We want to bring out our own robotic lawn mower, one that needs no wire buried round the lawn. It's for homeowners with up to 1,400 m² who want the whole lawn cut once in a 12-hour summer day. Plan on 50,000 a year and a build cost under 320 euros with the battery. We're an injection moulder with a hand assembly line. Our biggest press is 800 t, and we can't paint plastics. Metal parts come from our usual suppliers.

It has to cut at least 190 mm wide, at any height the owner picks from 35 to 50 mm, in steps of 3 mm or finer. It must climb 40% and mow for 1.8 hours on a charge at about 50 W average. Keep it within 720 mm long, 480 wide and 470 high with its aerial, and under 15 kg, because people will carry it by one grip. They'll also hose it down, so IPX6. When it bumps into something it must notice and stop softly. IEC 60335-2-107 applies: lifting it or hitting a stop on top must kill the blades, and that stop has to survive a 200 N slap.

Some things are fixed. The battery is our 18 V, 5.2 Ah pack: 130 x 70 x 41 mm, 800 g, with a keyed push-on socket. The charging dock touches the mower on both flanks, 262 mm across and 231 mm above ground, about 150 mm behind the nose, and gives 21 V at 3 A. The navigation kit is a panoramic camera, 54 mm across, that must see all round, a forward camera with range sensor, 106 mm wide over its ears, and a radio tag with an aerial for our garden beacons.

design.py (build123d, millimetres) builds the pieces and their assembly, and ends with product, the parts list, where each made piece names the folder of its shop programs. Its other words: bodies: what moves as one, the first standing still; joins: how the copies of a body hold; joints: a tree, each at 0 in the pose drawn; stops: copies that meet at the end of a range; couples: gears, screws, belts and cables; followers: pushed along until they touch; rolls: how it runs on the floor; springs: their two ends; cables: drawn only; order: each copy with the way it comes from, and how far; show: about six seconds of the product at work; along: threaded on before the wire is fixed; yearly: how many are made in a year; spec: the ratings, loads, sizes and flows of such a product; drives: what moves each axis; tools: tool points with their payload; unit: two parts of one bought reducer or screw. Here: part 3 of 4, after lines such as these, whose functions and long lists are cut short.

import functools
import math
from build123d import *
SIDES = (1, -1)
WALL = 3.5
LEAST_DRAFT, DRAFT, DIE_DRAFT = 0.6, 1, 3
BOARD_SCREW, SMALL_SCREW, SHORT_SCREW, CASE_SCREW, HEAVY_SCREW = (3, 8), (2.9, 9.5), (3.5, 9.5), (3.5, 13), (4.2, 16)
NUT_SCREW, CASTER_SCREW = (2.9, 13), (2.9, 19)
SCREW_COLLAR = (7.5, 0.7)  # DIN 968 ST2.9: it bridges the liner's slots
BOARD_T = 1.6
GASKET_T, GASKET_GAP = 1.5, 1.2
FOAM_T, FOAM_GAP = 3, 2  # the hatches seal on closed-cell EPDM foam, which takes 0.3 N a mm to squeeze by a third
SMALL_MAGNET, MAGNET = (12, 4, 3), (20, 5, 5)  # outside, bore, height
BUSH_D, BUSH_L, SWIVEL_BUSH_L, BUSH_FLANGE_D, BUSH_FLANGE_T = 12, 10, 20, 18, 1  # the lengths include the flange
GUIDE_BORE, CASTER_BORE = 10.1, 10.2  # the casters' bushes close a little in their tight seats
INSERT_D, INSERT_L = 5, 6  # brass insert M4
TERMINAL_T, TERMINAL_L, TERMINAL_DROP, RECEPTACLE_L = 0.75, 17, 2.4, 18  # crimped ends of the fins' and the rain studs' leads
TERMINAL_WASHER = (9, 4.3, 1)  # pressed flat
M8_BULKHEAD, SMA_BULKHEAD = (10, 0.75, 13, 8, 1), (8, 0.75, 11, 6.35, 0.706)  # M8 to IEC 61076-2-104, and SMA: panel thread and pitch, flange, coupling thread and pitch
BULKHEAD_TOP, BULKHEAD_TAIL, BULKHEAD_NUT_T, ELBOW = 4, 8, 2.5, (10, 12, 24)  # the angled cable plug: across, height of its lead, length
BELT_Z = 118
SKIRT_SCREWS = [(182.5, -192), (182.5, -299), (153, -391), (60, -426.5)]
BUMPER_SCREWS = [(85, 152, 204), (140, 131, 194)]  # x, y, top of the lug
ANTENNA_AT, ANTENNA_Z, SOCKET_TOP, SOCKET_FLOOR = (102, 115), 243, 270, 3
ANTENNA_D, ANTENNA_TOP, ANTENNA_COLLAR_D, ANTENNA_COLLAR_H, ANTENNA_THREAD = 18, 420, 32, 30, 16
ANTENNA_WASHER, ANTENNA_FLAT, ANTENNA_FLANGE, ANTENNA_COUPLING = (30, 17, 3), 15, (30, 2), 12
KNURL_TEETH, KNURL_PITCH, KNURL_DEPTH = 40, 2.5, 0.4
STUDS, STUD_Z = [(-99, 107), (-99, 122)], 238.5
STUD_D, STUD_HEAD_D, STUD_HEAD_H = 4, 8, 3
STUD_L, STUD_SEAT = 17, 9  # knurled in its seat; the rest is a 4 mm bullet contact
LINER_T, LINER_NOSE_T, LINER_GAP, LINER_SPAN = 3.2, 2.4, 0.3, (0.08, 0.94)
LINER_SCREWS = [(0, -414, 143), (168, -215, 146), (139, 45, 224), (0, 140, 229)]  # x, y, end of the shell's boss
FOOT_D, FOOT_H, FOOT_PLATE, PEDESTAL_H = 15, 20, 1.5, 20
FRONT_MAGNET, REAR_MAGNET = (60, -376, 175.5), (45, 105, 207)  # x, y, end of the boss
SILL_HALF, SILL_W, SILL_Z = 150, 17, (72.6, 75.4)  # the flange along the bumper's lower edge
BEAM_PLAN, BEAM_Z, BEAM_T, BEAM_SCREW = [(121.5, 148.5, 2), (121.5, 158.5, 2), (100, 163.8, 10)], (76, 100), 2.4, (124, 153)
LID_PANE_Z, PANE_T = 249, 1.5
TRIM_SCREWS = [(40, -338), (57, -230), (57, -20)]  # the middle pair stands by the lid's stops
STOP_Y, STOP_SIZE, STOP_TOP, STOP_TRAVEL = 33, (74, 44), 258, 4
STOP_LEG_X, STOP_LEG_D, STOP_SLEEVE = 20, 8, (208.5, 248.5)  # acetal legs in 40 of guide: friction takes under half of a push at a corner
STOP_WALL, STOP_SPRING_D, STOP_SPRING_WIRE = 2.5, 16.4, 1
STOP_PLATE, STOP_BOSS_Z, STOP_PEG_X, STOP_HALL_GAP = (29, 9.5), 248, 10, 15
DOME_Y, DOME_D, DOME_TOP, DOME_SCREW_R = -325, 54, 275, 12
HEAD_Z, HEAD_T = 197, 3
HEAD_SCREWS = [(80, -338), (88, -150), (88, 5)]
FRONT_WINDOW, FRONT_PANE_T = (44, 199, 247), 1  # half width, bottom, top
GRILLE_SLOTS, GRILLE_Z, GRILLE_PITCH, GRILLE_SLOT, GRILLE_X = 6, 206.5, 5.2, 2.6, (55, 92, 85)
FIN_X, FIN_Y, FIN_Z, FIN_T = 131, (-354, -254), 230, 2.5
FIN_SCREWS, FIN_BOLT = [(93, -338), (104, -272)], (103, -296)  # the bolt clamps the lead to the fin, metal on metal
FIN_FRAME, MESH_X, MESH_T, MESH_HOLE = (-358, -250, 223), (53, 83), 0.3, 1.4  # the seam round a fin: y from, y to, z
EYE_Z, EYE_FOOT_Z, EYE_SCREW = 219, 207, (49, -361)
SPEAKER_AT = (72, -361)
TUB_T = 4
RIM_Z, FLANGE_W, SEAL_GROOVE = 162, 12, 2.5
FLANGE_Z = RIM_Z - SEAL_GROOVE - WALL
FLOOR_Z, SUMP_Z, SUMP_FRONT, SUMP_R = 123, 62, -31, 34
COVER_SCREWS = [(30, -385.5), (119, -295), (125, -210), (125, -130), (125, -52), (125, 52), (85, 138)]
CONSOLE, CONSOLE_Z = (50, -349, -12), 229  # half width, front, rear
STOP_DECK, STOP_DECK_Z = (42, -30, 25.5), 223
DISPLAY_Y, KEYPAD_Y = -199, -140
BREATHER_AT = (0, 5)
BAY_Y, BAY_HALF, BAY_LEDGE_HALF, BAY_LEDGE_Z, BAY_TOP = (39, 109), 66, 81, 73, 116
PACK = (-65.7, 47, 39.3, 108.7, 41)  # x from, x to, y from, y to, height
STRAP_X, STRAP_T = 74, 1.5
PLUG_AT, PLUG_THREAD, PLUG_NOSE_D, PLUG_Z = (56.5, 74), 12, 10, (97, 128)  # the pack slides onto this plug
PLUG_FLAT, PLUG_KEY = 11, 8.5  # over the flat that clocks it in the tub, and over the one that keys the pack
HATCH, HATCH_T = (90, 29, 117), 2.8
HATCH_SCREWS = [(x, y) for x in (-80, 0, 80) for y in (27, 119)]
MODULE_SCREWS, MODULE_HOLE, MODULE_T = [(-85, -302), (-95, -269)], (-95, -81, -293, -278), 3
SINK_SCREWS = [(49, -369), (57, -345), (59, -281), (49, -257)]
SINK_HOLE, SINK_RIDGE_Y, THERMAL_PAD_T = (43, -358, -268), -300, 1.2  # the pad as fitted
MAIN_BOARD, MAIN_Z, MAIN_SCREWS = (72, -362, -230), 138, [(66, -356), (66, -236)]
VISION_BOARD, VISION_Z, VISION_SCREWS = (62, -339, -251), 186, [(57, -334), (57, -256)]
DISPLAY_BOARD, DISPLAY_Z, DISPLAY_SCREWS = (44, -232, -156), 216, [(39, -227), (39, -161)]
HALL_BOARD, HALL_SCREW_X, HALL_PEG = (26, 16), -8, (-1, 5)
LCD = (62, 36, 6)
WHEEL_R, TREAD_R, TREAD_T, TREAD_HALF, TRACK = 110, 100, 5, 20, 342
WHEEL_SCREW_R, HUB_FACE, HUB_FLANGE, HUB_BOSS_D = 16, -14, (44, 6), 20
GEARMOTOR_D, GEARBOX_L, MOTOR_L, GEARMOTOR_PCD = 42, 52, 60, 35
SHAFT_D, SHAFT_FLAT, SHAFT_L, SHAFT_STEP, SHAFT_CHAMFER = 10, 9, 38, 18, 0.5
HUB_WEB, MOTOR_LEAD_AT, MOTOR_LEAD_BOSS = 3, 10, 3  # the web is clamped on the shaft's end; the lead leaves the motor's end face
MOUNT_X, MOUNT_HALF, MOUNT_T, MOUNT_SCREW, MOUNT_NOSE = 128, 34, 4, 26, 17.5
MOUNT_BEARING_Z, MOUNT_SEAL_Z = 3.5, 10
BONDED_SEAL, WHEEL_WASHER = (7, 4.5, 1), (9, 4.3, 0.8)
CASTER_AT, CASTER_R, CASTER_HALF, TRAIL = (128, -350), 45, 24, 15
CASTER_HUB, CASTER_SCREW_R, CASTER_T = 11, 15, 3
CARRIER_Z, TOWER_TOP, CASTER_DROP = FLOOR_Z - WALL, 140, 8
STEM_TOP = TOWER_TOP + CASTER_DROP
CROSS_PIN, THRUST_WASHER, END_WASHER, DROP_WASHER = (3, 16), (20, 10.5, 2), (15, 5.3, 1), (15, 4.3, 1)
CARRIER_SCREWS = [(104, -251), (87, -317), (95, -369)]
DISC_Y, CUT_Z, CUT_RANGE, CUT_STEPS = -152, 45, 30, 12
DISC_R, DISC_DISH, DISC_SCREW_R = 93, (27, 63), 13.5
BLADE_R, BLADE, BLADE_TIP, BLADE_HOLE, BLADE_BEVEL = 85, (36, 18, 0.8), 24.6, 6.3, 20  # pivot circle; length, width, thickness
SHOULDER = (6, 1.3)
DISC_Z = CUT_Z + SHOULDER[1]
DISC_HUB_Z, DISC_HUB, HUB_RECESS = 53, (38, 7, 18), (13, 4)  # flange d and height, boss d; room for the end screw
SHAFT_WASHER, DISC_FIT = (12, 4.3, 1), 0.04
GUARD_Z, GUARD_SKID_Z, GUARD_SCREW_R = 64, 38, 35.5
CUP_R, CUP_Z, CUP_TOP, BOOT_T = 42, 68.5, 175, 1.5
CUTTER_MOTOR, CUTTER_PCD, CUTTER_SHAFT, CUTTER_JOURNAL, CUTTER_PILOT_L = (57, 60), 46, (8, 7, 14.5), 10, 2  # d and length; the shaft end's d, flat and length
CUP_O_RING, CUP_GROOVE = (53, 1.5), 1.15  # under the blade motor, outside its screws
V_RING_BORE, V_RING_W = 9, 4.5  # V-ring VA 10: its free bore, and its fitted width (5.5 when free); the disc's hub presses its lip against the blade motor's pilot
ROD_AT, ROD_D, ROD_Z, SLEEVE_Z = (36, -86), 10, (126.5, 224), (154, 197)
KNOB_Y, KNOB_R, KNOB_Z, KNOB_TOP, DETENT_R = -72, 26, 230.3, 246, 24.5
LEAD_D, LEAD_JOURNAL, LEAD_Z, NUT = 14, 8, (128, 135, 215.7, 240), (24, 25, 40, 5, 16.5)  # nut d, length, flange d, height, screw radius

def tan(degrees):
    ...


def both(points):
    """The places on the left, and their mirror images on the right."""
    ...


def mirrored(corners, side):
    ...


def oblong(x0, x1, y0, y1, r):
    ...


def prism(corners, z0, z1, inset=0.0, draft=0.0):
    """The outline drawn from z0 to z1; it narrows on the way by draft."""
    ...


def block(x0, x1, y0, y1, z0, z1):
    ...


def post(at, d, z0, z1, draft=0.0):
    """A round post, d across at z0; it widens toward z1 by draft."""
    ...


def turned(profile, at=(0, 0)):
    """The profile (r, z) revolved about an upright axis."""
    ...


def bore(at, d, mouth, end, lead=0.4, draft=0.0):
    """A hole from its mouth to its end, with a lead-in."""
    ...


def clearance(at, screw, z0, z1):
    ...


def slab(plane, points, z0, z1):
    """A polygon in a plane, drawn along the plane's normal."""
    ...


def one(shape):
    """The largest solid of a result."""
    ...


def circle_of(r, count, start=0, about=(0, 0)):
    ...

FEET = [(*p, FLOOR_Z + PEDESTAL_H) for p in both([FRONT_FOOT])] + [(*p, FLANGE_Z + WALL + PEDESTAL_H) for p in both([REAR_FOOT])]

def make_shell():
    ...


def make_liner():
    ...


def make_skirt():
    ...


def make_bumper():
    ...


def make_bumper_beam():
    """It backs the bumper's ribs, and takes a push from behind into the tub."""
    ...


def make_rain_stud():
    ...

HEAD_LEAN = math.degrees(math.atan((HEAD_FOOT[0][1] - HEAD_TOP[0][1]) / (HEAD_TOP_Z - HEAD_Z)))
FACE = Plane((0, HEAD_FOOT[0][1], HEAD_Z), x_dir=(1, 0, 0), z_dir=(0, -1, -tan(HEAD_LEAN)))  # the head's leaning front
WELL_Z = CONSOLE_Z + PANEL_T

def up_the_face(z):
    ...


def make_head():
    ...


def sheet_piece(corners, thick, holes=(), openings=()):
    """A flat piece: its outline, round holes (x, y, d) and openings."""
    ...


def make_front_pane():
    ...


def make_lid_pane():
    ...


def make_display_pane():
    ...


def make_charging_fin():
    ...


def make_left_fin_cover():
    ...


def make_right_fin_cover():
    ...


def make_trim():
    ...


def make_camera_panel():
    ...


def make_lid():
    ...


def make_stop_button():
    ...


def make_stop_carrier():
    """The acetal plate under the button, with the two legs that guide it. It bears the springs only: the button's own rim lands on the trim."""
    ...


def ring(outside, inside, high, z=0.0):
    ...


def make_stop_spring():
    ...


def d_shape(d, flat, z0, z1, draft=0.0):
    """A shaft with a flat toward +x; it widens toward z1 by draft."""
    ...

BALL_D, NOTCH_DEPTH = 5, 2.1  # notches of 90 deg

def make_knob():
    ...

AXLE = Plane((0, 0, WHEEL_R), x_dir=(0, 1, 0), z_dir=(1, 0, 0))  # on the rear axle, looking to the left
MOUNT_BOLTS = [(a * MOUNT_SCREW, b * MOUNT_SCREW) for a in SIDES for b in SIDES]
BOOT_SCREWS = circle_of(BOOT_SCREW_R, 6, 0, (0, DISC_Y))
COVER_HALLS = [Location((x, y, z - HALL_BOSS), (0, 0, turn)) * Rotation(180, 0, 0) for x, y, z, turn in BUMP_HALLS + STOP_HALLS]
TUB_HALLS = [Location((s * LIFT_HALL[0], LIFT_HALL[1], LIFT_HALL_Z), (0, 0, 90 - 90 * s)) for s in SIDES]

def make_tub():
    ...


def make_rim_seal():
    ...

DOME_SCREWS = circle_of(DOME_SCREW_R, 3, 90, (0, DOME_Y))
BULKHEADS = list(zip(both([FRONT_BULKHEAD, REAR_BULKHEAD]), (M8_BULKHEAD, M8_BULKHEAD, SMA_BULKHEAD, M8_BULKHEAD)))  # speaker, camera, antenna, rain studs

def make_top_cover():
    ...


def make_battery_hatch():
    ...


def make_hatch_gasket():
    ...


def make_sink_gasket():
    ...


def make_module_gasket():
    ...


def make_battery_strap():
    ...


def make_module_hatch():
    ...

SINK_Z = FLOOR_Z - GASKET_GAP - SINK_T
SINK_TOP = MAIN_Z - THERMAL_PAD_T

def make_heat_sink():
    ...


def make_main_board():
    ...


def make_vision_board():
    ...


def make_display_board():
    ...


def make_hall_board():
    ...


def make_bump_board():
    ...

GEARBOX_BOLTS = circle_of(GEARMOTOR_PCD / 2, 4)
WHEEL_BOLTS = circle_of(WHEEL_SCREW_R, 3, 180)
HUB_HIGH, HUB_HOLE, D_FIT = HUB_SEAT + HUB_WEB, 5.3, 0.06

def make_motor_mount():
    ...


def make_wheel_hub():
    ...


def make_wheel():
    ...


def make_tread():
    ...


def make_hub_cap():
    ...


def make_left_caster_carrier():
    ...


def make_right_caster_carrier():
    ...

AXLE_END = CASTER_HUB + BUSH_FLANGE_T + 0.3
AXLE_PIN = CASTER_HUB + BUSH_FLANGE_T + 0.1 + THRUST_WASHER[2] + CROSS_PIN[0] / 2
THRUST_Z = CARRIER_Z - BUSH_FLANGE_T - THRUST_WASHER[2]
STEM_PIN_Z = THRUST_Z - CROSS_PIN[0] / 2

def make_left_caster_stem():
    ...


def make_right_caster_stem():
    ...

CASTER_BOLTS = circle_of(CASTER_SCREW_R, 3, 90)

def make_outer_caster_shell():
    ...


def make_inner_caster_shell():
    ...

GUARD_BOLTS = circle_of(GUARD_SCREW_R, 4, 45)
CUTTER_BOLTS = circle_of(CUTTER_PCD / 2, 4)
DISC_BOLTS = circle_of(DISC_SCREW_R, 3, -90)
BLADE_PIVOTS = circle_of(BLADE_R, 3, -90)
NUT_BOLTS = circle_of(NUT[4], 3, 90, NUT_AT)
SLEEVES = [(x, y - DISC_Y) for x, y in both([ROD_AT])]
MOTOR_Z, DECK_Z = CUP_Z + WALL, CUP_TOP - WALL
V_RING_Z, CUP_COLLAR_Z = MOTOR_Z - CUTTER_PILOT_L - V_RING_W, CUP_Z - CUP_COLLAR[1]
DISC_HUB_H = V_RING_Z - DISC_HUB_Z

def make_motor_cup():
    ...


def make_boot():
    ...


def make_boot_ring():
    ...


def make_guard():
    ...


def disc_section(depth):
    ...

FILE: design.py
def make_disc():
    with BuildPart() as disc:
        with BuildSketch(Plane.XZ):
            Polygon(*disc_section(0), *disc_section(WALL)[::-1], align=None)
        revolve(axis=Axis.Z)
        add([post(p, 10, DISC_Z + 11, DISC_Z + 1, DRAFT) for p in BLADE_PIVOTS])
        add(turned([(DISC_HUB[0] / 2 + 0.1, DISC_HUB_Z - 1), (DISC_HUB[0] / 2 + 2, DISC_HUB_Z - 1), (DISC_HUB[0] / 2 + 2, DISC_HUB_Z + 2), (DISC_HUB[0] / 2 + 0.15, DISC_HUB_Z + 2)]))  # it centres on the hub
        track = turned([(DISC_DISH[1] + 5, 30), (DISC_R - 1, 30), (DISC_R - 1, 60), (DISC_DISH[1] + 5, 60)])
        add([s for p in BLADE_PIVOTS for s in (turned([(31, DISC_Z - 2.5), (32.6, DISC_Z - 2.5), (34, DISC_Z + 0.5), (30.8, DISC_Z + 0.5)], p) & track).solids()])  # lips beside the blades
        add([bore(p, INSERT_D, DISC_Z, DISC_Z + 9, 0.2) for p in BLADE_PIVOTS] + [post(p, 4.5, DISC_Z, DISC_HUB_Z + 1) for p in DISC_BOLTS], mode=Mode.SUBTRACT)
    return disc.part


ROD_CHAMFER = 0.8


def disc_hub(hole):
    """An end screw draws it against the shoulder of the motor's shaft; the disc covers that screw."""
    (d, flange, boss_d), high, (shaft, flat, _) = DISC_HUB, DISC_HUB_H, CUTTER_SHAFT
    with BuildPart() as hub:
        add([post((0, 0), d, 0, flange), post((0, 0), boss_d, 0, high)])
        add([d_shape(shaft + DISC_FIT, flat + DISC_FIT, -1, high + 1), post((0, 0), HUB_RECESS[0], -1, HUB_RECESS[1])], mode=Mode.SUBTRACT)
        if hole:
            add([post(p, hole, -1, flange + 1) for p in DISC_BOLTS], mode=Mode.SUBTRACT)
    return hub.part


def make_disc_hub():
    return disc_hub(4)


BLADE_PLAN = [(BLADE_TIP, -BLADE[1] / 2, 0.5), (BLADE_TIP, BLADE[1] / 2, 0.5), (-4, BLADE[1] / 2, 0.5), (BLADE_TIP - BLADE[0], 4, 1), (BLADE_TIP - BLADE[0], -4, 1), (-4, -BLADE[1] / 2, 0.5)]


def make_blade():
    length, width, thick = BLADE
    with BuildPart() as blade:
        add(sheet_piece(BLADE_PLAN, thick, [(0, 0, BLADE_HOLE)]))
        add([slab(Plane.YZ, [(s * width / 2, 0), (s * width / 2, 2), (s * (width / 2 - 2 / tan(BLADE_BEVEL)), 2)], -length, length) for s in SIDES], mode=Mode.SUBTRACT)
    return blade.part


def make_guide_rod():
    with BuildPart() as rod:
        Cylinder(ROD_D / 2, ROD_Z[1] - ROD_Z[0], align=(Align.CENTER, Align.CENTER, Align.MIN))
        chamfer(rod.edges().filter_by(GeomType.CIRCLE), ROD_CHAMFER)
    return rod.part


# ---------------------------------------------------------------- bought parts
def revolved(profile, *holes):
    with BuildPart() as part:
        with BuildSketch(Plane.XZ):
            Polygon(*profile, align=None)
        revolve(axis=Axis.Z)
        if holes:
            add(list(holes), mode=Mode.SUBTRACT)
    return part.part


def cross_recess(d, top):
    return [block(-a, a, -b, b, top - 0.4 * d, top + 1) for a, b in ((0.45 * d, 0.11 * d), (0.11 * d, 0.45 * d))]


def hexagon(af, z0, z1):
    return slab(Plane.XY, circle_of(af / math.sqrt(3), 6), z0, z1)


@functools.cache
def make_tapping_screw(d, length):
    r, high = 0.95 * d, 0.83 * d
    return revolved([(0, -length), (0.1 * d, -length), (d / 2, 0.8 * d - length), (d / 2, 0), (r, 0), (r, 0.57 * high), (0.66 * r, high), (0, high)], *cross_recess(d, high))


@functools.cache
def make_collar_screw(d, length):
    """DIN 968."""
    r, high, rim, thick = 0.95 * d, 0.81 * d, SCREW_COLLAR[0] / 2, SCREW_COLLAR[1]
    return revolved([(0, -length), (0.1 * d, -length), (d / 2, 0.8 * d - length), (d / 2, 0), (rim, 0), (rim, thick), (r, thick), (r, 0.57 * high), (0.66 * r, high), (0, high)], *cross_recess(d, high))


@functools.cache
def make_button_screw(d, length):
    """ISO 7380."""
    r, high = 0.95 * d, 0.55 * d
    return revolved([(0, -length), (0.38 * d, -length), (d / 2, 0.12 * d - length), (d / 2, 0), (r, 0), (r, 0.15 * high), (0.88 * r, 0.45 * high), (0.45 * r, high), (0, high)], hexagon(0.62 * d, 0.3 * high, high))


@functools.cache
def make_cap_screw(d, length):
    """ISO 4762."""
    r = 0.75 * d + 0.5
    return revolved([(0, -length), (0.38 * d, -length), (d / 2, 0.12 * d - length), (d / 2, 0), (r, 0), (r, 0.9 * d), (r - 0.1 * d, d), (0, d)], hexagon(0.75 * d + 0.2 * (d < 4), 0.45 * d, d))


def make_lock_nut():
    """ISO 10511, M4."""
    with BuildPart() as nut:
        add([hexagon(7, 0, 3.2), post((0, 0), 6.6, 3.2, 5, -15)])
        add(post((0, 0), 4, 0, 5), mode=Mode.SUBTRACT)
    return nut.part


def make_blade_screw():
    d, high = SHOULDER
    return revolved([(0, -high - 7), (1.6, -high - 7), (2, -high - 6.5), (2, -high), (d / 2, -high), (d / 2, 0), (4.5, 0), (4.5, 1), (3, 2.2), (0, 2.2)], *cross_recess(4, 2.2))


def make_thin_nut(d):
    """ISO 4035."""
    with BuildPart() as nut:
        add(hexagon(1.5 * d, 0, d / 2))
        add(post((0, 0), d, 0, d / 2), mode=Mode.SUBTRACT)
    return nut.part


def make_ring_terminal():
    """Its upper face lies on z = 0, its sleeve points along +x."""
    with BuildPart() as terminal:
        add([post((0, 0), 8, -TERMINAL_T, 0), block(0, 8, -1.6, 1.6, -TERMINAL_T, 0)])
        add(Solid.make_cylinder(2.15, TERMINAL_L - 7, Plane((7, 0, -TERMINAL_DROP), z_dir=(1, 0, 0))))
        add(post((0, 0), 4.3, -1, 1), mode=Mode.SUBTRACT)
    return terminal.part


def make_receptacle():
    r = STUD_D / 2 - 0.02
    return revolved([(0, -RECEPTACLE_L), (2, -RECEPTACLE_L), (2, -11), (2.9, -9.5), (2.9, 0), (r, 0), (r, -8), (0, -8)])


def make_battery_plug():
    low, high = PLUG_Z
    r, nose = PLUG_THREAD / 2, PLUG_NOSE_D / 2
    return revolved([(0, low), (nose - 1, low), (nose, low + 1.5), (nose, BAY_TOP - 3), (8, BAY_TOP - 3), (8, BAY_TOP), (r, BAY_TOP), (r, high), (0, high)],
                    block(PLUG_KEY - nose, 9, -9, 9, low, BAY_TOP - 3), block(PLUG_FLAT - r, 9, -9, 9, BAY_TOP, high))


def make_battery():
    (x, y), mouth = PLUG_AT, PLUG_Z[0] + 8 - BAY_LEDGE_Z
    with BuildPart() as battery:
        add([box_piece(*PACK, 8), prism(oblong(PACK[1] - 4, x + 7.5, y - 8, y + 8, 3), 7, mouth)])
        add([d_shape(PLUG_NOSE_D + 0.4, PLUG_KEY + 0.4, mouth - 9, mouth).moved(Location(PLUG_AT)), post(PLUG_AT, PLUG_NOSE_D + 3, mouth, mouth - 1.5, -45)], mode=Mode.SUBTRACT)  # its keyed socket
    return battery.part


def make_bush(inside, length=BUSH_L):
    """Its flange lies on z = 0, the sleeve runs down."""
    end = BUSH_FLANGE_T - length
    return revolved([(inside / 2, end), (BUSH_D / 2 - 0.3, end), (BUSH_D / 2, end + 0.5), (BUSH_D / 2, 0), (BUSH_FLANGE_D / 2, 0), (BUSH_FLANGE_D / 2, BUSH_FLANGE_T), (inside / 2, BUSH_FLANGE_T)])


def make_o_ring(inside, cord):
    with BuildPart() as part:
        Torus((inside + cord) / 2, cord / 2)
    return part.part


def make_shaft_seal():
    return revolved([(5, 0.5), (5, 1.6), (8.5, 3), (8.5, 0), (11, 0), (11, 7), (5.6, 7), (5, 6.2), (6.5, 5.2), (6.5, 3.6)])


def make_v_ring():
    """Its back lies on z = 0. It is stretched onto the shaft and turns with it; its lip is greased, and leans outward, so that water presses it shut."""
    r, tip = V_RING_BORE / 2, V_RING_W + 0.2
    return revolved([(r, 0), (7.2, 0), (7.2, 2.3), (5.9, 2.7), (8.5, tip - 0.6), (8.2, tip), (r, 3.2)])


def bulkhead_barrel(size, play, z0, z1):
    """A panel socket's thread, with the flat that clocks it."""
    return d_shape(size[0] + play, size[0] - 0.5 + play, z0, z1)


def make_bulkhead(size):
    """A sealed panel socket that is fitted from inside. The wall's outer face lies on z = 0, the wall below it."""
    thread, _, flange, coupling, _ = size
    with BuildPart() as socket:
        add([bulkhead_barrel(size, 0, -WALL, BULKHEAD_TOP), post((0, 0), flange, -WALL - 3, -WALL), post((0, 0), thread - 2, -WALL - BULKHEAD_TAIL, -WALL)])
        add(bore((0, 0), coupling, BULKHEAD_TOP, -WALL, 0.2), mode=Mode.SUBTRACT)
    return socket.part


def make_bulkhead_nut(size):
    with BuildPart() as nut:
        add(hexagon(size[0] + 3, 0, BULKHEAD_NUT_T))
        add(post((0, 0), size[0], 0, BULKHEAD_NUT_T), mode=Mode.SUBTRACT)
    return nut.part


def make_elbow(size):
    """An angled cable plug. It seats on z = 0, and its lead leaves toward -y."""
    d, high, length = ELBOW
    with BuildPart() as plug:
        add([post((0, 0), size[3], -5.5, 0), post((0, 0), d, 0, high + d / 2)])
        add(Solid.make_cone(d / 2 - 0.5, 3.6, length, Plane((0, 0, high), z_dir=(0, -1, 0))))
    return plug.part


def make_grille_mesh():
    (x0, x1), rows = MESH_X, [up_the_face(GRILLE_Z + k * GRILLE_PITCH) for k in range(GRILLE_SLOTS)]
    holes = [(GRILLE_X[0] + (k + 0.5) * GRILLE_SLOT - (x0 + x1) / 2, y, MESH_HOLE) for y in rows for k in range(10)]
    return sheet_piece(oblong((x0 - x1) / 2, (x1 - x0) / 2, rows[0] - 4, rows[-1] + 4, 1), MESH_T, holes)


def make_gearbox():
    holes = [post(p, 4, -8, 0) for p in GEARBOX_BOLTS] + [post((0, 0), SHAFT_D + 0.06, -16, 2)]
    return revolved([(0, -GEARBOX_L), (GEARMOTOR_D / 2, -GEARBOX_L), (GEARMOTOR_D / 2, -0.5), (GEARMOTOR_D / 2 - 0.5, 0), (10, 0), (10, 2), (0, 2)], *holes)

def make_wheel_motor():
    r, end = GEARMOTOR_D / 2 - 0.2, -GEARBOX_L - MOTOR_L
    with BuildPart() as motor:
        add(turned([(0, end), (r - 2, end), (r - 1, end + 1), (r - 1, end + 9), (r, end + 9), (r, -GEARBOX_L), (0, -GEARBOX_L)]))
        add(post((MOTOR_LEAD_AT, 0), 9, end - MOTOR_LEAD_BOSS, end))  # the lead's strain relief
    return motor.part


def shaft_end(d, flat, step, end):
    """A flatted shaft end with its lead-in."""
    way = math.copysign(SHAFT_CHAMFER, end - step)
    return one(turned([(0, step), (d / 2, step), (d / 2, end - way), (d / 2 - SHAFT_CHAMFER, end), (0, end)]) - slab(Plane.XZ, [(flat - d / 2, step), (d, step), (d, end), (flat - d / 2 - SHAFT_CHAMFER, end), (flat - d / 2, end - way)], -d, d))


def make_wheel_shaft():
    with BuildPart() as shaft:
        add([post((0, 0), SHAFT_D, -15.9, SHAFT_STEP), shaft_end(SHAFT_D, SHAFT_FLAT, SHAFT_STEP, SHAFT_L)])
        add(post((0, 0), 5, SHAFT_L - 12, SHAFT_L), mode=Mode.SUBTRACT)
    return shaft.part


def make_cutter_motor():
    """Its front flange is part of the sealed wall: the screw holes are blind, and the pilot's face is turned to Ra 1.6 for the V-ring's lip."""
    d, length = CUTTER_MOTOR
    holes = [post(p, 4, 0, 7) for p in CUTTER_BOLTS] + [post((0, 0), CUTTER_JOURNAL + 0.06, -CUTTER_PILOT_L, 40)]
    return revolved([(0, -CUTTER_PILOT_L), (11, -CUTTER_PILOT_L), (11, 0), (d / 2, 0), (d / 2, 9), (d / 2 - 0.5, 9), (d / 2 - 0.5, length - 9), (d / 2, length - 9), (d / 2, length - 2), (d / 2 - 2, length), (10, length), (9, length + 2), (0, length + 2)], *holes)


def make_cutter_shaft():
    (d, flat, length), shoulder = CUTTER_SHAFT, V_RING_Z - MOTOR_Z
    with BuildPart() as shaft:
        add([post((0, 0), CUTTER_JOURNAL, shoulder, 39.9), shaft_end(d, flat, shoulder, -length)])
        add(post((0, 0), 4, -length, 11 - length), mode=Mode.SUBTRACT)
    return shaft.part


def make_lead_screw():
    foot, low, high, top = LEAD_Z
    with BuildPart() as screw:
        add([post((0, 0), LEAD_JOURNAL, foot, CONSOLE_Z + 0.3), post((0, 0), LEAD_D, low, high), d_shape(LEAD_JOURNAL, LEAD_JOURNAL - 1, CONSOLE_Z + 0.3, top)])
        add(post((0, 0), 4, top - 10, top), mode=Mode.SUBTRACT)
    return screw.part


def make_lead_nut():
    d, length, flange, high, r = NUT
    return revolved([(LEAD_D / 2 + 0.05, high - length), (d / 2, high - length), (d / 2, 0), (flange / 2, 0), (flange / 2, high), (LEAD_D / 2 + 0.05, high)], *(post(p, 3.3, -1, high + 1) for p in circle_of(r, 3, 90)))


def make_plunger():
    return revolved([(0, -6), (2.7, -6), (3, -5.5), (3, 0), (3.25, 0), (3.25, 1), (BALL_D / 2 + 0.03, 1), (BALL_D / 2 + 0.03, -4.4), (0, -4.4)])


def make_plunger_ball():
    with BuildPart() as ball:
        Sphere(BALL_D / 2)
    return ball.part


def make_foot_base():
    return revolved([(2, 0), (7.2, 0), (7.2, FOOT_PLATE), (3.1, FOOT_PLATE), (3.1, 7), (0, 7), (0, 6), (2, 6)])


def make_foot_rubber():
    top = FOOT_H - FOOT_PLATE
    return revolved([(3.12, FOOT_PLATE), (FOOT_D / 2, FOOT_PLATE), (FOOT_D / 2, top), (0, top), (0, 7.02), (3.12, 7.02)])


def make_foot_top():
    return revolved([(0, FOOT_H - FOOT_PLATE), (7.2, FOOT_H - FOOT_PLATE), (7.2, FOOT_H), (2, FOOT_H), (2, FOOT_H + 6), (0, FOOT_H + 6)])


ANTENNA_STUD, SMA_L = 14, 9  # the threaded stud, and the lead's plug under it


def make_antenna_socket():
    r, (flange, seat), end = ANTENNA_THREAD / 2, ANTENNA_FLANGE, -ANTENNA_STUD
    profile = [(0, end - SMA_L), (4, end - SMA_L), (4, end), (r, end), (r, 0), (flange / 2, 0), (flange / 2, seat), (r, seat), (r, ANTENNA_COUPLING - 0.6), (r - 0.6, ANTENNA_COUPLING), (0, ANTENNA_COUPLING)]
    return revolved(profile, block(ANTENNA_FLAT - r, 9, -9, 9, end, 0))


def make_antenna_collar():
    """It is screwed onto the socket by hand."""
    r, h, seat = ANTENNA_COLLAR_D / 2, ANTENNA_COLLAR_H, ANTENNA_FLANGE[1]
    rings = [(r - dr, seat + KNURL_PITCH * k + dz) for k in range(1, 10) for dr, dz in ((0, -KNURL_DEPTH), (KNURL_DEPTH, 0), (0, KNURL_DEPTH))]
    profile = [(0, ANTENNA_COUPLING + 1), (ANTENNA_THREAD / 2, ANTENNA_COUPLING + 1), (ANTENNA_THREAD / 2, seat), (r, seat), *rings, (r, h - 4), (r - 0.6, h - 3.5), (r, h - 3), (r, h - 1), (r - 1, h), (0, h)]
    flute = slab(Plane.XY, [(r - KNURL_DEPTH - 0.1, 0), (r + 0.5, -1), (r + 0.5, 1)], seat, h - 3.5)
    return revolved(profile, *(flute.rotate(Axis.Z, 360 * k / KNURL_TEETH) for k in range(KNURL_TEETH)))


def make_antenna_whip():
    r, top = ANTENNA_D / 2, ANTENNA_TOP - ANTENNA_Z
    neck = [(r - dr, 53 + 5 * k + dz) for k in range(6) for dr, dz in ((0.4, 0), (2, 0.7), (2, 1.9), (0.4, 2.6))]
    return revolved([(0, ANTENNA_COLLAR_H), (r, ANTENNA_COLLAR_H), (r, 52), *neck, (r + 0.3, 83), (r - 0.3, top - 1.5), (r - 1.5, top), (0, top)])


DOME_RING_Z = 262


def make_dome_camera():
    r = DOME_D / 2
    profile = [(0, CONSOLE_Z), (16, CONSOLE_Z), (16, CONSOLE_Z + 1.15), (18, CONSOLE_Z + 1.15), (18, CONSOLE_Z), (20, CONSOLE_Z), (20, 244), (r, 248), (r, 257), (r - 1, 258), (r - 1.5, 258), (r - 4.5, DOME_RING_Z), (9, DOME_RING_Z), (8, 267), (5, 267), (5, 266), (0, 266)]
    return revolved(profile, *(post(p, 3, CONSOLE_Z, CONSOLE_Z + 7) for p in circle_of(DOME_SCREW_R, 3, 90)))


def make_dome_glass():
    r = DOME_D / 2 - 5
    with BuildPart() as glass:
        with BuildSketch(Plane.XZ):
            with BuildLine():
                RadiusArc((9, DOME_TOP - 2), (r, DOME_RING_Z), 26)
                RadiusArc((8, DOME_TOP - 3.5), (r - 2, DOME_RING_Z), 24)
                Line((r, DOME_RING_Z), (r - 2, DOME_RING_Z))
                Polyline((9, DOME_TOP - 2), (0, DOME_TOP - 2), (0, DOME_TOP - 3.5), (8, DOME_TOP - 3.5))
            make_face()
        revolve(axis=Axis.Z)
    return glass.part


def make_dome_cap():
    return revolved([(0, DOME_TOP - 2), (9, DOME_TOP - 2), (8.6, DOME_TOP - 1.2), (5, DOME_TOP - 0.3), (0, DOME_TOP)])


EYE_FRONT = -369
LENS_X, TOF = -11, ((14, 9), (28, 5))  # x and diameter of the range sensor's two ports


def make_front_camera():
    with BuildPart() as camera:
        add([block(-43, 43, EYE_FRONT, -353, EYE_FOOT_Z - 6, 228), block(-43, 43, EYE_FRONT, EYE_FRONT + 3, 228, 244), prism(oblong(-53, 53, EYE_SCREW[1] - 4, EYE_SCREW[1] + 4, 3), EYE_FOOT_Z, EYE_FOOT_Z + 2.5)])
        add([clearance(p, SMALL_SCREW, EYE_FOOT_Z - 1, EYE_FOOT_Z + 4) for p in both([EYE_SCREW])], mode=Mode.SUBTRACT)
    return camera.part


def make_front_lenses():
    """The camera's and the range sensor's ports, tied into one piece by a thin bar."""
    with BuildPart() as optics:
        with BuildSketch(Plane.XZ.offset(-EYE_FRONT)):
            with Locations((LENS_X, EYE_Z)):
                SlotOverall(27, 18)
            with Locations((9, EYE_Z)):
                Rectangle(36, 1)
            for x, d in TOF:
                with Locations((x, EYE_Z)):
                    Circle(d / 2)
        extrude(amount=1.5)
        add(Plane.XZ * turned([(4.5, 1.5 - EYE_FRONT), (7, 1.5 - EYE_FRONT), (6, 3.5 - EYE_FRONT), (4.5, 3.5 - EYE_FRONT)], (LENS_X, EYE_Z)))
    return optics.part


def box_piece(x0, x1, y0, y1, high, r):
    return sheet_piece(oblong(x0, x1, y0, y1, r), high)


def make_speaker():
    with BuildPart() as speaker:
        add(box_piece(-15, 15, -5, 5, 32, 2))
        add(Plane.XZ * post((0, 18), 24, 3.5, 6, 30), mode=Mode.SUBTRACT)
    return speaker.part


def make_keypad():
    with BuildPart() as keypad:
        add(box_piece(-42, 42, -20, 20, 0.8, 4))
        add([post((16 * k, 0), 12, 0.8, 1.8, -45) for k in range(-2, 3)])
    return keypad.part


# ---------------------------------------------------------------- places
def at(*xyz):
    return Location((*xyz, 0, 0, 0)[:3])


def downward(points, z, on=Location()):
    """Screws that are driven from above, their heads on z."""
    return [on * at(*p[:2], z) for p in points]


def upward(points, z, on=Location()):
    """Screws that are driven from below."""
    return [place * FLIP for place in downward(points, z, on)]


def middle(board, z):
    return at(0, (board[1] + board[2]) / 2, z)


FLIP, ALONG_Y = Rotation(0, 180, 0), Rotation(-90, 0, 0)
SIDE_TURNS = (Location(), Rotation(0, 0, 180))
MOUNTS = [turn * AXLE.location * at(0, 0, MOUNT_X) * Rotation(0, 0, 180) for turn in SIDE_TURNS]
WHEELS = [mount * at(0, 0, TRACK / 2 - MOUNT_X) for mount in MOUNTS]
SWIVELS = [at(*p) for p in both([CASTER_AT])]
CASTERS = [swivel * at(0, TRAIL, CASTER_R) * Rotation(0, 90 * s, 0) for s, swivel in zip(SIDES, SWIVELS)]
CUTTER, KNOB = at(0, DISC_Y), at(0, KNOB_Y)
BLADES = [CUTTER * Rotation(0, 0, 120 * k - 90) * at(BLADE_R, 0, CUT_Z) for k in range(3)]
HALLS = COVER_HALLS + TUB_HALLS
BUMP_MAGNETS = [(x, y, z - MAGNET[2]) for x, y, z in both([FRONT_MAGNET, REAR_MAGNET])]
STOP_LEGS, STOP_MAGNET_Z = both([(STOP_LEG_X, STOP_Y)]), STOP_SLEEVE[0] - SMALL_MAGNET[2]
HATCH_Z, MODULE_Z, BAY_MIDDLE = SUMP_Z - FOAM_GAP - HATCH_T, FLOOR_Z - FOAM_GAP - MODULE_T, sum(BAY_Y) / 2
BALL_Z = KNOB_Z + NOTCH_DEPTH - BALL_D / 2 / math.sin(math.radians(45)) - 0.01
LIFT_MAGNET_Z = STEM_TOP + DROP_WASHER[2]
TERMINAL_TURN = 245  # toward its plug
TERMINALS = [at(s * FIN_BOLT[0], FIN_BOLT[1], FIN_Z) * Rotation(0, 0, 90 + s * (TERMINAL_TURN - 90)) for s in SIDES]
ELBOWS = [at(*p, HEAD_Z + BULKHEAD_TOP) * Rotation(0, 0, turn) for (p, _), turn in zip(BULKHEADS, (0, 0, 180, 180))]
MESHES = [FACE.location * at(s * sum(MESH_X) / 2, 0, -HEAD_T * math.cos(math.radians(HEAD_LEAN)) - MESH_T / 2) * turn * at(0, 0, -MESH_T / 2) for s, turn in zip(SIDES, (Location(), FLIP))]
RECEPTACLE_Z, ANTENNA_WASHER_Z = STUD_Z - STUD_SEAT - 0.5, ANTENNA_Z - SOCKET_FLOOR - ANTENNA_WASHER[2]

if __name__ == "__main__":
    board_screw, small_screw, short_screw, case_screw, heavy_screw = (make_tapping_screw(*size) for size in (BOARD_SCREW, SMALL_SCREW, SHORT_SCREW, CASE_SCREW, HEAVY_SCREW))
    bush, insert, magnet = make_bush(CASTER_BORE), ring(INSERT_D, 4, INSERT_L, -INSERT_L), ring(*MAGNET)
    end_washer, thrust_washer, cross_pin = ring(*END_WASHER), ring(*THRUST_WASHER), ring(CROSS_PIN[0], 1.8, CROSS_PIN[1], -CROSS_PIN[1] / 2)
    mount, wheel_hub_, wheel, tread, hub_cap = make_motor_mount(), make_wheel_hub(), make_wheel(), make_tread(), make_hub_cap()
    outer_shell, inner_shell, blade, hall_board, fin = make_outer_caster_shell(), make_inner_caster_shell(), make_blade(), make_hall_board(), make_charging_fin()
    assembly = Compound(children=[
        # Sealed body
        Location() * make_tub(),  # Tub-1
        at(0, 0, FLANGE_Z + WALL) * make_rim_seal(),  # Rim seal-1
        Location() * make_top_cover(),  # Top cover-1
        *[p * case_screw for p in downward(both(COVER_SCREWS), RIM_Z + WALL)],  # Cover screw
        at(*BULKHEADS[0][0], HEAD_Z) * make_bulkhead(M8_BULKHEAD),  # Speaker bulkhead-1
        at(*BULKHEADS[1][0], HEAD_Z) * make_bulkhead(M8_BULKHEAD),  # Camera bulkhead-1
        at(*BULKHEADS[2][0], HEAD_Z) * make_bulkhead(SMA_BULKHEAD),  # Antenna bulkhead-1
        at(*BULKHEADS[3][0], HEAD_Z) * make_bulkhead(M8_BULKHEAD),  # Rain bulkhead-1
        *[at(*p, HEAD_Z) * make_bulkhead_nut(size) for p, size in BULKHEADS if size == M8_BULKHEAD],  # Bulkhead nut
        at(*BULKHEADS[2][0], HEAD_Z) * make_bulkhead_nut(SMA_BULKHEAD),  # Coax nut-1
        ELBOWS[0] * make_elbow(M8_BULKHEAD),  # Speaker plug-1
        ELBOWS[1] * make_elbow(M8_BULKHEAD),  # Camera plug-1
        ELBOWS[2] * make_elbow(SMA_BULKHEAD),  # Antenna plug-1
        ELBOWS[3] * make_elbow(M8_BULKHEAD),  # Rain plug-1
        at(*BREATHER_AT, STOP_DECK_Z) * ring(12, 0, 0.4),  # Breather-1
        Location() * make_heat_sink(),  # Heat sink-1
        at(0, 0, FLOOR_Z - GASKET_T) * make_sink_gasket(),  # Sink gasket-1
        *[p * case_screw for p in upward(both(SINK_SCREWS), SINK_Z)],  # Sink screw
        at(0, SINK_RIDGE_Y, SINK_TOP) * box_piece(-36, 36, -2.5, 2.5, THERMAL_PAD_T, 2),  # Thermal pad-1
        at(0, 0, MODULE_Z) * make_module_hatch(),  # Module hatch-1
        at(0, 0, FLOOR_Z - FOAM_T) * make_module_gasket(),  # Module gasket-1
        *[p * case_screw for p in upward(MODULE_SCREWS, MODULE_Z)],  # Module screw
        # Battery
        at(0, 0, BAY_LEDGE_Z) * make_battery(),  # Battery-1
        at(0, 0, BAY_TOP - 3) * box_piece(PACK[0] + 15, PACK[1] - 15, PACK[2] + 15, PACK[3] - 15, 3, 3),  # Battery pad-1
        at(0, BAY_MIDDLE, BAY_LEDGE_Z - STRAP_T) * make_battery_strap(),  # Battery strap-1
        *[p * short_screw for p in upward(both([(STRAP_X, BAY_MIDDLE)]), BAY_LEDGE_Z - STRAP_T)],  # Strap screw
        at(*PLUG_AT) * make_battery_plug(),  # Battery plug-1
        at(*PLUG_AT, BAY_TOP + TUB_T) * make_thin_nut(PLUG_THREAD),  # Plug nut-1
        at(0, 0, HATCH_Z) * make_battery_hatch(),  # Battery hatch-1
        at(0, 0, SUMP_Z - FOAM_T) * make_hatch_gasket(),  # Hatch gasket-1
        *[p * case_screw for p in upward(HATCH_SCREWS, HATCH_Z)],  # Hatch screw
        # Boards and console
        middle(MAIN_BOARD, MAIN_Z) * make_main_board(),  # Main board-1
        *[p * small_screw for p in downward(both(MAIN_SCREWS), MAIN_Z + BOARD_T)],  # Main board screw
        middle(VISION_BOARD, VISION_Z) * FLIP * make_vision_board(),  # Vision board-1
        *[p * small_screw for p in upward(both(VISION_SCREWS), VISION_Z - BOARD_T)],  # Vision board screw
        middle(DISPLAY_BOARD, DISPLAY_Z) * make_display_board(),  # Display board-1
        *[p * small_screw for p in upward(both(DISPLAY_SCREWS), DISPLAY_Z)],  # Display board screw
        at(0, DISPLAY_Y, DISPLAY_Z + BOARD_T) * box_piece(-LCD[0] / 2, LCD[0] / 2, -LCD[1] / 2, LCD[1] / 2, LCD[2], 0.5),  # Display-1
        at(0, DISPLAY_Y, CONSOLE_Z) * make_display_pane(),  # Display pane-1
        at(0, KEYPAD_Y, CONSOLE_Z) * make_keypad(),  # Keypad-1
        *[p * make_bump_board() for p in HALLS[:4]],  # Bump board
        *[p * hall_board for p in HALLS[4:]],  # Hall board
        *[p * at(HALL_SCREW_X, 0, BOARD_T) * board_screw for p in HALLS],  # Hall board screw
        # Drive wheels
        *[p * make_gearbox() for p in MOUNTS],  # Wheel gearbox
        *[p * make_wheel_motor() for p in MOUNTS],  # Wheel motor
        *[p * make_wheel_shaft() for p in MOUNTS],  # Wheel shaft
        *[p * mount for p in MOUNTS],  # Motor mount
        *[p * ring(*BONDED_SEAL) for m in MOUNTS for p in downward(GEARBOX_BOLTS, MOUNT_T, m)],  # Bonded seal
        *[p * make_cap_screw(4, 10) for m in MOUNTS for p in downward(GEARBOX_BOLTS, MOUNT_T + BONDED_SEAL[2], m)],  # Gearbox screw
        *[p * heavy_screw for m in MOUNTS for p in downward(MOUNT_BOLTS, MOUNT_T, m)],  # Mount screw
        *[p * at(0, 0, 0.78) * make_o_ring(46, 2) for p in MOUNTS],  # Mount O-ring
        *[p * at(0, 0, MOUNT_BEARING_Z) * ring(22, 13.9, 6) for p in MOUNTS],  # Wheel bearing outer ring
        *[p * at(0, 0, MOUNT_BEARING_Z) * ring(13.8, SHAFT_D, 6) for p in MOUNTS],  # Wheel bearing inner ring
        *[p * at(0, 0, MOUNT_SEAL_Z) * make_shaft_seal() for p in MOUNTS],  # Shaft seal
        *[p * wheel_hub_ for p in WHEELS],  # Wheel hub
        *[p * at(0, 0, HUB_HIGH) * end_washer for p in WHEELS],  # Hub washer
        *[p * at(0, 0, HUB_HIGH + END_WASHER[2]) * make_button_screw(5, 12) for p in WHEELS],  # Hub screw
        *[p * wheel for p in WHEELS],  # Wheel
        *[p * tread for p in WHEELS],  # Tread
        *[p * ring(*WHEEL_WASHER) for w in WHEELS for p in downward(WHEEL_BOLTS, HUB_FACE + WALL, w)],  # Wheel washer
        *[p * make_cap_screw(4, 10) for w in WHEELS for p in downward(WHEEL_BOLTS, HUB_FACE + WALL + WHEEL_WASHER[2], w)],  # Wheel screw
        *[p * hub_cap for p in WHEELS],  # Hub cap
        # Casters
        Location() * make_left_caster_carrier(),  # Left caster carrier-1
        Location() * make_right_caster_carrier(),  # Right caster carrier-1
        *[p * heavy_screw for s in SIDES for p in upward(mirrored(CARRIER_SCREWS, s), CARRIER_Z)],  # Carrier screw
        *[p * at(0, 0, CARRIER_Z) * FLIP * make_bush(CASTER_BORE, SWIVEL_BUSH_L) for p in SWIVELS],  # Swivel bush
        SWIVELS[0] * make_left_caster_stem(),  # Left caster stem-1
        SWIVELS[1] * make_right_caster_stem(),  # Right caster stem-1
        *[p * at(0, 0, THRUST_Z) * thrust_washer for p in SWIVELS],  # Swivel washer
        *[p * at(0, 0, STEM_PIN_Z) * ALONG_Y * cross_pin for p in SWIVELS],  # Swivel pin
        *[p * at(0, 0, STEM_TOP) * ring(*DROP_WASHER) for p in SWIVELS],  # Drop washer
        *[p * at(0, 0, LIFT_MAGNET_Z) * magnet for p in SWIVELS],  # Lift magnet
        *[p * at(0, 0, LIFT_MAGNET_Z + MAGNET[2]) * make_button_screw(4, 12) for p in SWIVELS],  # Stem screw
        *[p * outer_shell for p in CASTERS],  # Outer caster shell
        *[p * FLIP * inner_shell for p in CASTERS],  # Inner caster shell
        *[p * make_tapping_screw(*CASTER_SCREW) for c in CASTERS for p in downward(CASTER_BOLTS, CASTER_HUB, c)],  # Caster screw
        *[p * q * at(0, 0, CASTER_HUB) * bush for p in CASTERS for q in (Location(), FLIP)],  # Caster bush
        *[p * at(0, 0, AXLE_PIN - CROSS_PIN[0] / 2 - THRUST_WASHER[2]) * thrust_washer for p in CASTERS],  # Axle washer
        *[p * at(0, 0, AXLE_PIN) * ALONG_Y * cross_pin for p in CASTERS],  # Axle pin
        *[p * FLIP * at(0, 0, AXLE_END) * end_washer for p in CASTERS],  # Axle end washer
        *[p * FLIP * at(0, 0, AXLE_END + END_WASHER[2]) * make_button_screw(5, 10) for p in CASTERS],  # Axle screw
        # Cutting unit
        CUTTER * make_motor_cup(),  # Motor cup-1
        *[p * q * make_bush(GUIDE_BORE) for p in downward(SLEEVES, 0, CUTTER) for q in (at(0, 0, SLEEVE_Z[1]), at(0, 0, SLEEVE_Z[0]) * FLIP)],  # Guide bush
        *[p * make_guide_rod() for p in downward(both([ROD_AT]), ROD_Z[0])],  # Guide rod
        KNOB * make_lead_screw(),  # Lead screw-1
        KNOB * at(0, 0, CUP_TOP) * make_lead_nut(),  # Lead nut-1
        *[p * make_tapping_screw(*NUT_SCREW) for p in downward(NUT_BOLTS, CUP_TOP + NUT[3], CUTTER)],  # Lead nut screw
        KNOB * at(0, 0, CONSOLE_Z - 0.85) * make_o_ring(LEAD_JOURNAL, 1.5),  # Knob O-ring-1
        KNOB * make_knob(),  # Height knob-1
        KNOB * at(0, 0, LEAD_Z[3] + 2) * make_button_screw(4, 10),  # Knob screw-1
        KNOB * at(0, DETENT_R, CONSOLE_Z) * make_plunger(),  # Plunger-1
        KNOB * at(0, DETENT_R, BALL_Z) * make_plunger_ball(),  # Plunger ball-1
        CUTTER * at(0, 0, MOTOR_Z - CUP_GROOVE / 2) * make_o_ring(*CUP_O_RING),  # Cup O-ring-1
        CUTTER * at(0, 0, MOTOR_Z) * make_cutter_motor(),  # Blade motor-1

        CUTTER * at(0, 0, MOTOR_Z) * make_cutter_shaft(),  # Blade motor shaft-1
        *[p * make_button_screw(4, 10) for p in upward(CUTTER_BOLTS, CUP_Z, CUTTER)],  # Blade motor screw
        CUTTER * make_boot(),  # Boot-1
        CUTTER * make_boot_ring(),  # Boot ring-1
        *[p * case_screw for p in upward(BOOT_SCREWS, FLOOR_Z - GASKET_GAP - 2.5)],  # Boot screw
        CUTTER * make_guard(),  # Guard-1
        *[p * case_screw for p in upward(GUARD_BOLTS, GUARD_Z, CUTTER)],  # Guard screw
        CUTTER * at(0, 0, V_RING_Z) * make_v_ring(),  # Blade shaft seal-1
        CUTTER * at(0, 0, DISC_HUB_Z) * make_disc_hub(),  # Disc hub-1
        CUTTER * at(0, 0, DISC_HUB_Z + HUB_RECESS[1]) * FLIP * ring(*SHAFT_WASHER),  # Shaft washer-1
        CUTTER * at(0, 0, DISC_HUB_Z + HUB_RECESS[1] - SHAFT_WASHER[2]) * FLIP * make_button_screw(4, 10),  # Shaft screw-1
        CUTTER * make_disc(),  # Disc-1
        *[p * make_button_screw(4, 10) for p in upward(DISC_BOLTS, DISC_HUB_Z - WALL, CUTTER)],  # Disc screw
        *[p * insert for p in upward(BLADE_PIVOTS, DISC_Z, CUTTER)],  # Blade insert
        *[p * blade for p in BLADES],  # Blade
        *[p * FLIP * make_blade_screw() for p in BLADES],  # Blade screw
        # Floating shell
        Location() * make_shell(),  # Shell-1
        Location() * make_liner(),  # Liner-1
        *[at(x, y, z - LINER_T) * FLIP * make_collar_screw(*SMALL_SCREW) for x, y, z in both(LINER_SCREWS)],  # Liner screw
        Location() * make_skirt(),  # Skirt-1
        *[p * case_screw for p in upward(both(SKIRT_SCREWS), BELT_Z - WALL)],  # Skirt screw
        Location() * make_bumper(),  # Rear bumper-1
        *[at(x, y, z - WALL) * FLIP * heavy_screw for x, y, z in both(BUMPER_SCREWS)],  # Bumper screw
        Location() * make_bumper_beam(),  # Bumper beam-1
        *[p * case_screw for p in upward(both([BEAM_SCREW]), SILL_Z[0])],  # Beam screw
        *[at(*p) * make_foot_base() for p in FEET],  # Swing foot base
        *[at(*p) * make_foot_rubber() for p in FEET],  # Swing foot rubber
        *[at(*p) * make_foot_top() for p in FEET],  # Swing foot top
        *[at(x, y, z + FOOT_H) * FLIP * insert for x, y, z in FEET],  # Shell insert
        *[at(x, y, z - WALL) * FLIP * make_button_screw(4, 8) for x, y, z in FEET],  # Foot screw
        *[at(*p) * magnet for p in BUMP_MAGNETS],  # Bump magnet
        *[at(*p) * FLIP * case_screw for p in BUMP_MAGNETS],  # Bump magnet screw
        *[p * make_rain_stud() for p in downward(STUDS, STUD_Z)],  # Rain stud
        *[p * make_receptacle() for p in downward(STUDS, RECEPTACLE_Z)],  # Stud receptacle
        at(*ANTENNA_AT, ANTENNA_Z) * make_antenna_socket(),  # Antenna socket-1
        at(*ANTENNA_AT, ANTENNA_Z) * make_antenna_collar(),  # Antenna collar-1
        at(*ANTENNA_AT, ANTENNA_Z) * make_antenna_whip(),  # Antenna whip-1
        at(*ANTENNA_AT, ANTENNA_WASHER_Z) * ring(*ANTENNA_WASHER),  # Antenna washer-1
        at(*ANTENNA_AT, ANTENNA_WASHER_Z - ANTENNA_THREAD / 2) * make_thin_nut(ANTENNA_THREAD),  # Antenna nut-1
        # Head
        Location() * make_head(),  # Head-1
        *[p * case_screw for p in downward(both(HEAD_SCREWS), HEAD_Z + HEAD_T)],  # Head screw
        FACE.location * at(0, 0, -FRONT_PANE_T) * make_front_pane(),  # Front pane-1
        *[p * make_grille_mesh() for p in MESHES],  # Grille mesh
        Location() * make_front_camera(),  # Front camera-1
        Location() * make_front_lenses(),  # Front lenses-1
        *[p * small_screw for p in downward(both([EYE_SCREW]), EYE_FOOT_Z + 2.5)],  # Camera screw
        at(*SPEAKER_AT, HEAD_Z + HEAD_T) * make_speaker(),  # Speaker-1
        *[p * make_ring_terminal() for p in TERMINALS],  # Fin terminal
        *[p * at(0, 0, FIN_T) * make_button_screw(4, 10) for p in TERMINALS],  # Terminal screw
        *[p * at(0, 0, -TERMINAL_T) * FLIP * ring(*TERMINAL_WASHER) for p in TERMINALS],  # Terminal washer
        *[p * at(0, 0, -TERMINAL_T - TERMINAL_WASHER[2]) * FLIP * make_lock_nut() for p in TERMINALS],  # Terminal nut
        *[p * fin for p in (at(0, 0, FIN_Z), at(0, 0, FIN_Z + FIN_T) * FLIP)],  # Charging fin
        Location() * make_left_fin_cover(),  # Left fin cover-1
        Location() * make_right_fin_cover(),  # Right fin cover-1
        *[p * case_screw for p in downward(both(FIN_SCREWS), FIN_Z + FIN_T + 2)],  # Fin screw
        at(0, DOME_Y) * make_dome_camera(),  # Dome camera-1
        at(0, DOME_Y) * make_dome_glass(),  # Dome glass-1
        at(0, DOME_Y) * make_dome_cap(),  # Dome cap-1
        at(0, DOME_Y, CONSOLE_Z + 0.58) * make_o_ring(32, 1.5),  # Dome O-ring-1
        *[p * make_cap_screw(3, 10) for p in upward(DOME_SCREWS, CONSOLE_Z - WALL)],  # Dome screw
        # Trim, lid and stop button
        Location() * make_trim(),  # Trim-1
        *[p * case_screw for p in downward(both(TRIM_SCREWS), WELL_Z)],  # Trim screw
        Location() * make_camera_panel(),  # Camera panel-1
        Location() * make_lid(),  # Lid-1
        at(0, 0, LID_PANE_Z - PANE_T) * make_lid_pane(),  # Lid pane-1
        at(0, STOP_Y) * make_stop_button(),  # Stop button-1
        at(0, STOP_Y) * make_stop_carrier(),  # Stop carrier-1
        at(0, STOP_Y, STOP_BOSS_Z - STOP_WALL) * FLIP * small_screw,  # Button screw-1
        *[p * make_stop_spring() for p in downward(STOP_LEGS, WELL_Z)],  # Stop spring
        *[p * ring(*SMALL_MAGNET) for p in downward(STOP_LEGS, STOP_MAGNET_Z)],  # Stop magnet
        *[p * case_screw for p in upward(STOP_LEGS, STOP_MAGNET_Z)],  # Stop magnet screw
    ])


# ---------------------------------------------------------------- product
def copies(name, count):
    return [f"{name}-{k + 1}" for k in range(count)]


def of_side(k, *names, each=1):
    """The copies of these pieces on the left (k = 0) or on the right (k = 1)."""
    return [f"{name}-{k * each + n + 1}" for name in names for n in range(each)]


def made(name, material, finish, **more):
    return {name: {"folder": name.lower().replace(" ", "_"), "material": material, "finish": finish, **more}}


def bought(names, what, **more):
    return {name: {"bought": what, **more} for name in names.split(", ")}


def tapping(names, size):
    return bought(names, f"TAPPING {size[0]}x{size[1]}", finish="stainless steel")


def locked(names, size):
    return bought(names, f"{size} with locking patch", finish="stainless steel")


def bulkhead(name, kind, size, leads):
    """A panel socket in the top cover, and the angled plug of the harness outside."""
    thread, pitch, _, coupling, fine = size
    return {**bought(f"{name} bulkhead", f"{kind}, panel socket, rear mount, IP67, with O-ring and {leads}", material="brass", finish="nickel",
                     threads=[stud(thread, pitch, -WALL, BULKHEAD_TOP), tapped(coupling, fine, (0, 0, BULKHEAD_TOP), (0, 0, -WALL))]),
            **bought(f"{name} plug", f"{kind}, angled cable plug, IP67, moulded on its leads", material="TPU", finish="black rubber", threads=[stud(coupling, fine, 0, -5.5)])}


def bulkhead_nut(name, size):
    return bought(name, f"panel nut M{size[0]} x {size[1]}", material="brass", finish="nickel", threads=[tapped(*size[:2], (0, 0, 0), (0, 0, BULKHEAD_NUT_T))])


def tapped(d, pitch, start, end):
    return {"male": False, "d": d, "pitch": pitch, "from": list(start), "to": list(end)}


def stud(d, pitch, z0, z1):
    return {"male": True, "d": d, "pitch": pitch, "from": [0, 0, z0], "to": [0, 0, z1]}


def put(names, way=None, travel=30, **more):
    return {"put": [names] if isinstance(names, str) else names, **({"from": list(way), "travel": travel} if way else {}), **more}


def group(name, *steps):
    return {"group": name, "steps": list(steps)}


ABOVE, BELOW, AHEAD, BEHIND = (0, 0, 1), (0, 0, -1), (0, -1, 0), (0, 1, 0)
HANDS = ("left", "right")
WHITE, DARK, BLACK = "#f1f1f4 plastic", "#38383b plastic", "#202023 plastic"
GEARMOTOR = "brushless planetary gear motor 42 mm, 139:1, 18 V 25 W, with Hall sensors"
BLADE_MOTOR = "brushless motor 57 mm, 18 V 65 W, 2800 rpm, with Hall sensors, two sealed ball bearings and an anodised front flange with blind holes"
LEAD_UNIT, PLUNGER, FOOT = "lead screw 14 x 30 with flanged nut", "ball plunger 6 x 7 with collar, ball 5, stroke 1.6, 7 to 12 N", "rubber buffer mount 15 x 20 M4, 60 Shore A, stud and tapped hole"
ANTENNA = "UWB whip antenna, 50 ohm, 6 to 8.5 GHz, with knurled M16 x 1 coupling collar"
DOME, EYE = "waterproof panoramic camera 360 deg, USB video, 5 V 1 W", "waterproof fisheye camera 150 deg with time-of-flight sensor and lead socket, USB video, 5 V 1.5 W"

PIECES = {
    **made("Shell", "ASA", WHITE), **made("Liner", "PP", "#161618 plastic"), **made("Skirt", "ASA", DARK), **made("Rear bumper", "ASA", DARK), **made("Bumper beam", "PP-GF30", BLACK),
    **made("Head", "PC-ABS", "#101012 plastic"), **made("Trim", "ASA", WHITE), **made("Camera panel", "ASA", DARK), **made("Lid", "ASA", DARK),
    **made("Front pane", "PC", "clear"), **made("Lid pane", "PC", "clear"), **made("Display pane", "PC", "clear"),
    **made("Charging fin", "brass C260", "nickel"), **made("Left fin cover", "ASA", BLACK), **made("Right fin cover", "ASA", BLACK),
    **made("Stop button", "ASA", "#d2323a plastic"), **made("Stop carrier", "acetal (POM)", "white plastic"), **made("Stop spring", "stainless steel 304", "stainless steel"), **made("Height knob", "ASA", DARK),
    **made("Rain stud", "stainless steel 304", "stainless steel"),
    **made("Tub", "PP-GF30", BLACK), **made("Top cover", "PC-ABS", BLACK), **made("Rim seal", "silicone", "grey rubber"),
    **made("Heat sink", "aluminium A380", "aluminium"), **made("Sink gasket", "rubber EPDM", "black rubber"),
    **made("Battery hatch", "PP-GF30", BLACK), **made("Hatch gasket", "foam", "black foam"), **made("Battery strap", "galvanised steel DX51D", "zinc steel"),
    **made("Module hatch", "PP-GF30", BLACK), **made("Module gasket", "foam", "black foam"),
    **made("Main board", "FR4", "green plastic"), **made("Vision board", "FR4", "green plastic"), **made("Display board", "FR4", "green plastic"), **made("Hall board", "FR4", "green plastic"), **made("Bump board", "FR4", "green plastic"),
    **made("Motor mount", "aluminium A380", "black paint"), **made("Wheel", "PA6-GF30", BLACK), **made("Tread", "TPE", "black rubber"), **made("Hub cap", "ASA", DARK),
    **made("Wheel hub", "sintered stainless steel", "stainless steel", threads=[tapped(4, 0.7, (*p, HUB_FACE), (*p, HUB_FACE - HUB_FLANGE[1])) for p in WHEEL_BOLTS]),
    **made("Left caster carrier", "PA6-GF30", BLACK), **made("Right caster carrier", "PA6-GF30", BLACK),
    **made("Left caster stem", "stainless steel 304", "stainless steel"), **made("Right caster stem", "stainless steel 304", "stainless steel"),
    **made("Outer caster shell", "PA6-GF30", BLACK), **made("Inner caster shell", "PA6-GF30", BLACK),
    **made("Motor cup", "aluminium A380", "aluminium"), **made("Guide rod", "stainless steel 304", "stainless steel"), **made("Boot", "rubber EPDM", "black rubber"), **made("Boot ring", "PA6-GF30", BLACK),
    **made("Guard", "PP-GF30", BLACK), **made("Disc", "PA6-GF30", BLACK), **made("Blade", "stainless steel 420", "stainless steel"),
    **made("Disc hub", "sintered stainless steel", "stainless steel", threads=[tapped(4, 0.7, (*p, 0), (*p, DISC_HUB[1])) for p in DISC_BOLTS]),
    **tapping("Hall board screw", BOARD_SCREW), **tapping("Main board screw, Vision board screw, Display board screw, Camera screw, Button screw", SMALL_SCREW),
    **bought("Liner screw", "pan head tapping screw with collar DIN 968 ST2.9 x 9.5", material="stainless steel", finish="stainless steel", threads=[stud(SMALL_SCREW[0], -1.1, 0, -SMALL_SCREW[1])]),
    **tapping("Strap screw", SHORT_SCREW), **tapping("Module screw, Beam screw, Bump magnet screw, Stop magnet screw", CASE_SCREW),
    **tapping("Cover screw, Sink screw, Skirt screw, Hatch screw, Boot screw, Guard screw, Head screw, Fin screw, Trim screw", CASE_SCREW),
    **tapping("Mount screw, Carrier screw, Bumper screw", HEAVY_SCREW), **tapping("Lead nut screw", NUT_SCREW), **tapping("Caster screw", CASTER_SCREW),
    **locked("Gearbox screw, Wheel screw", "ISO4762 M4x10"), **locked("Dome screw", "ISO4762 M3x10"), **locked("Hub screw", "ISO7380 M5x12"),
    **locked("Foot screw", "ISO7380 M4x8"), **locked("Blade motor screw, Disc screw, Shaft screw, Knob screw", "ISO7380 M4x10"), **locked("Stem screw", "ISO7380 M4x12"), **locked("Axle screw", "ISO7380 M5x10"),
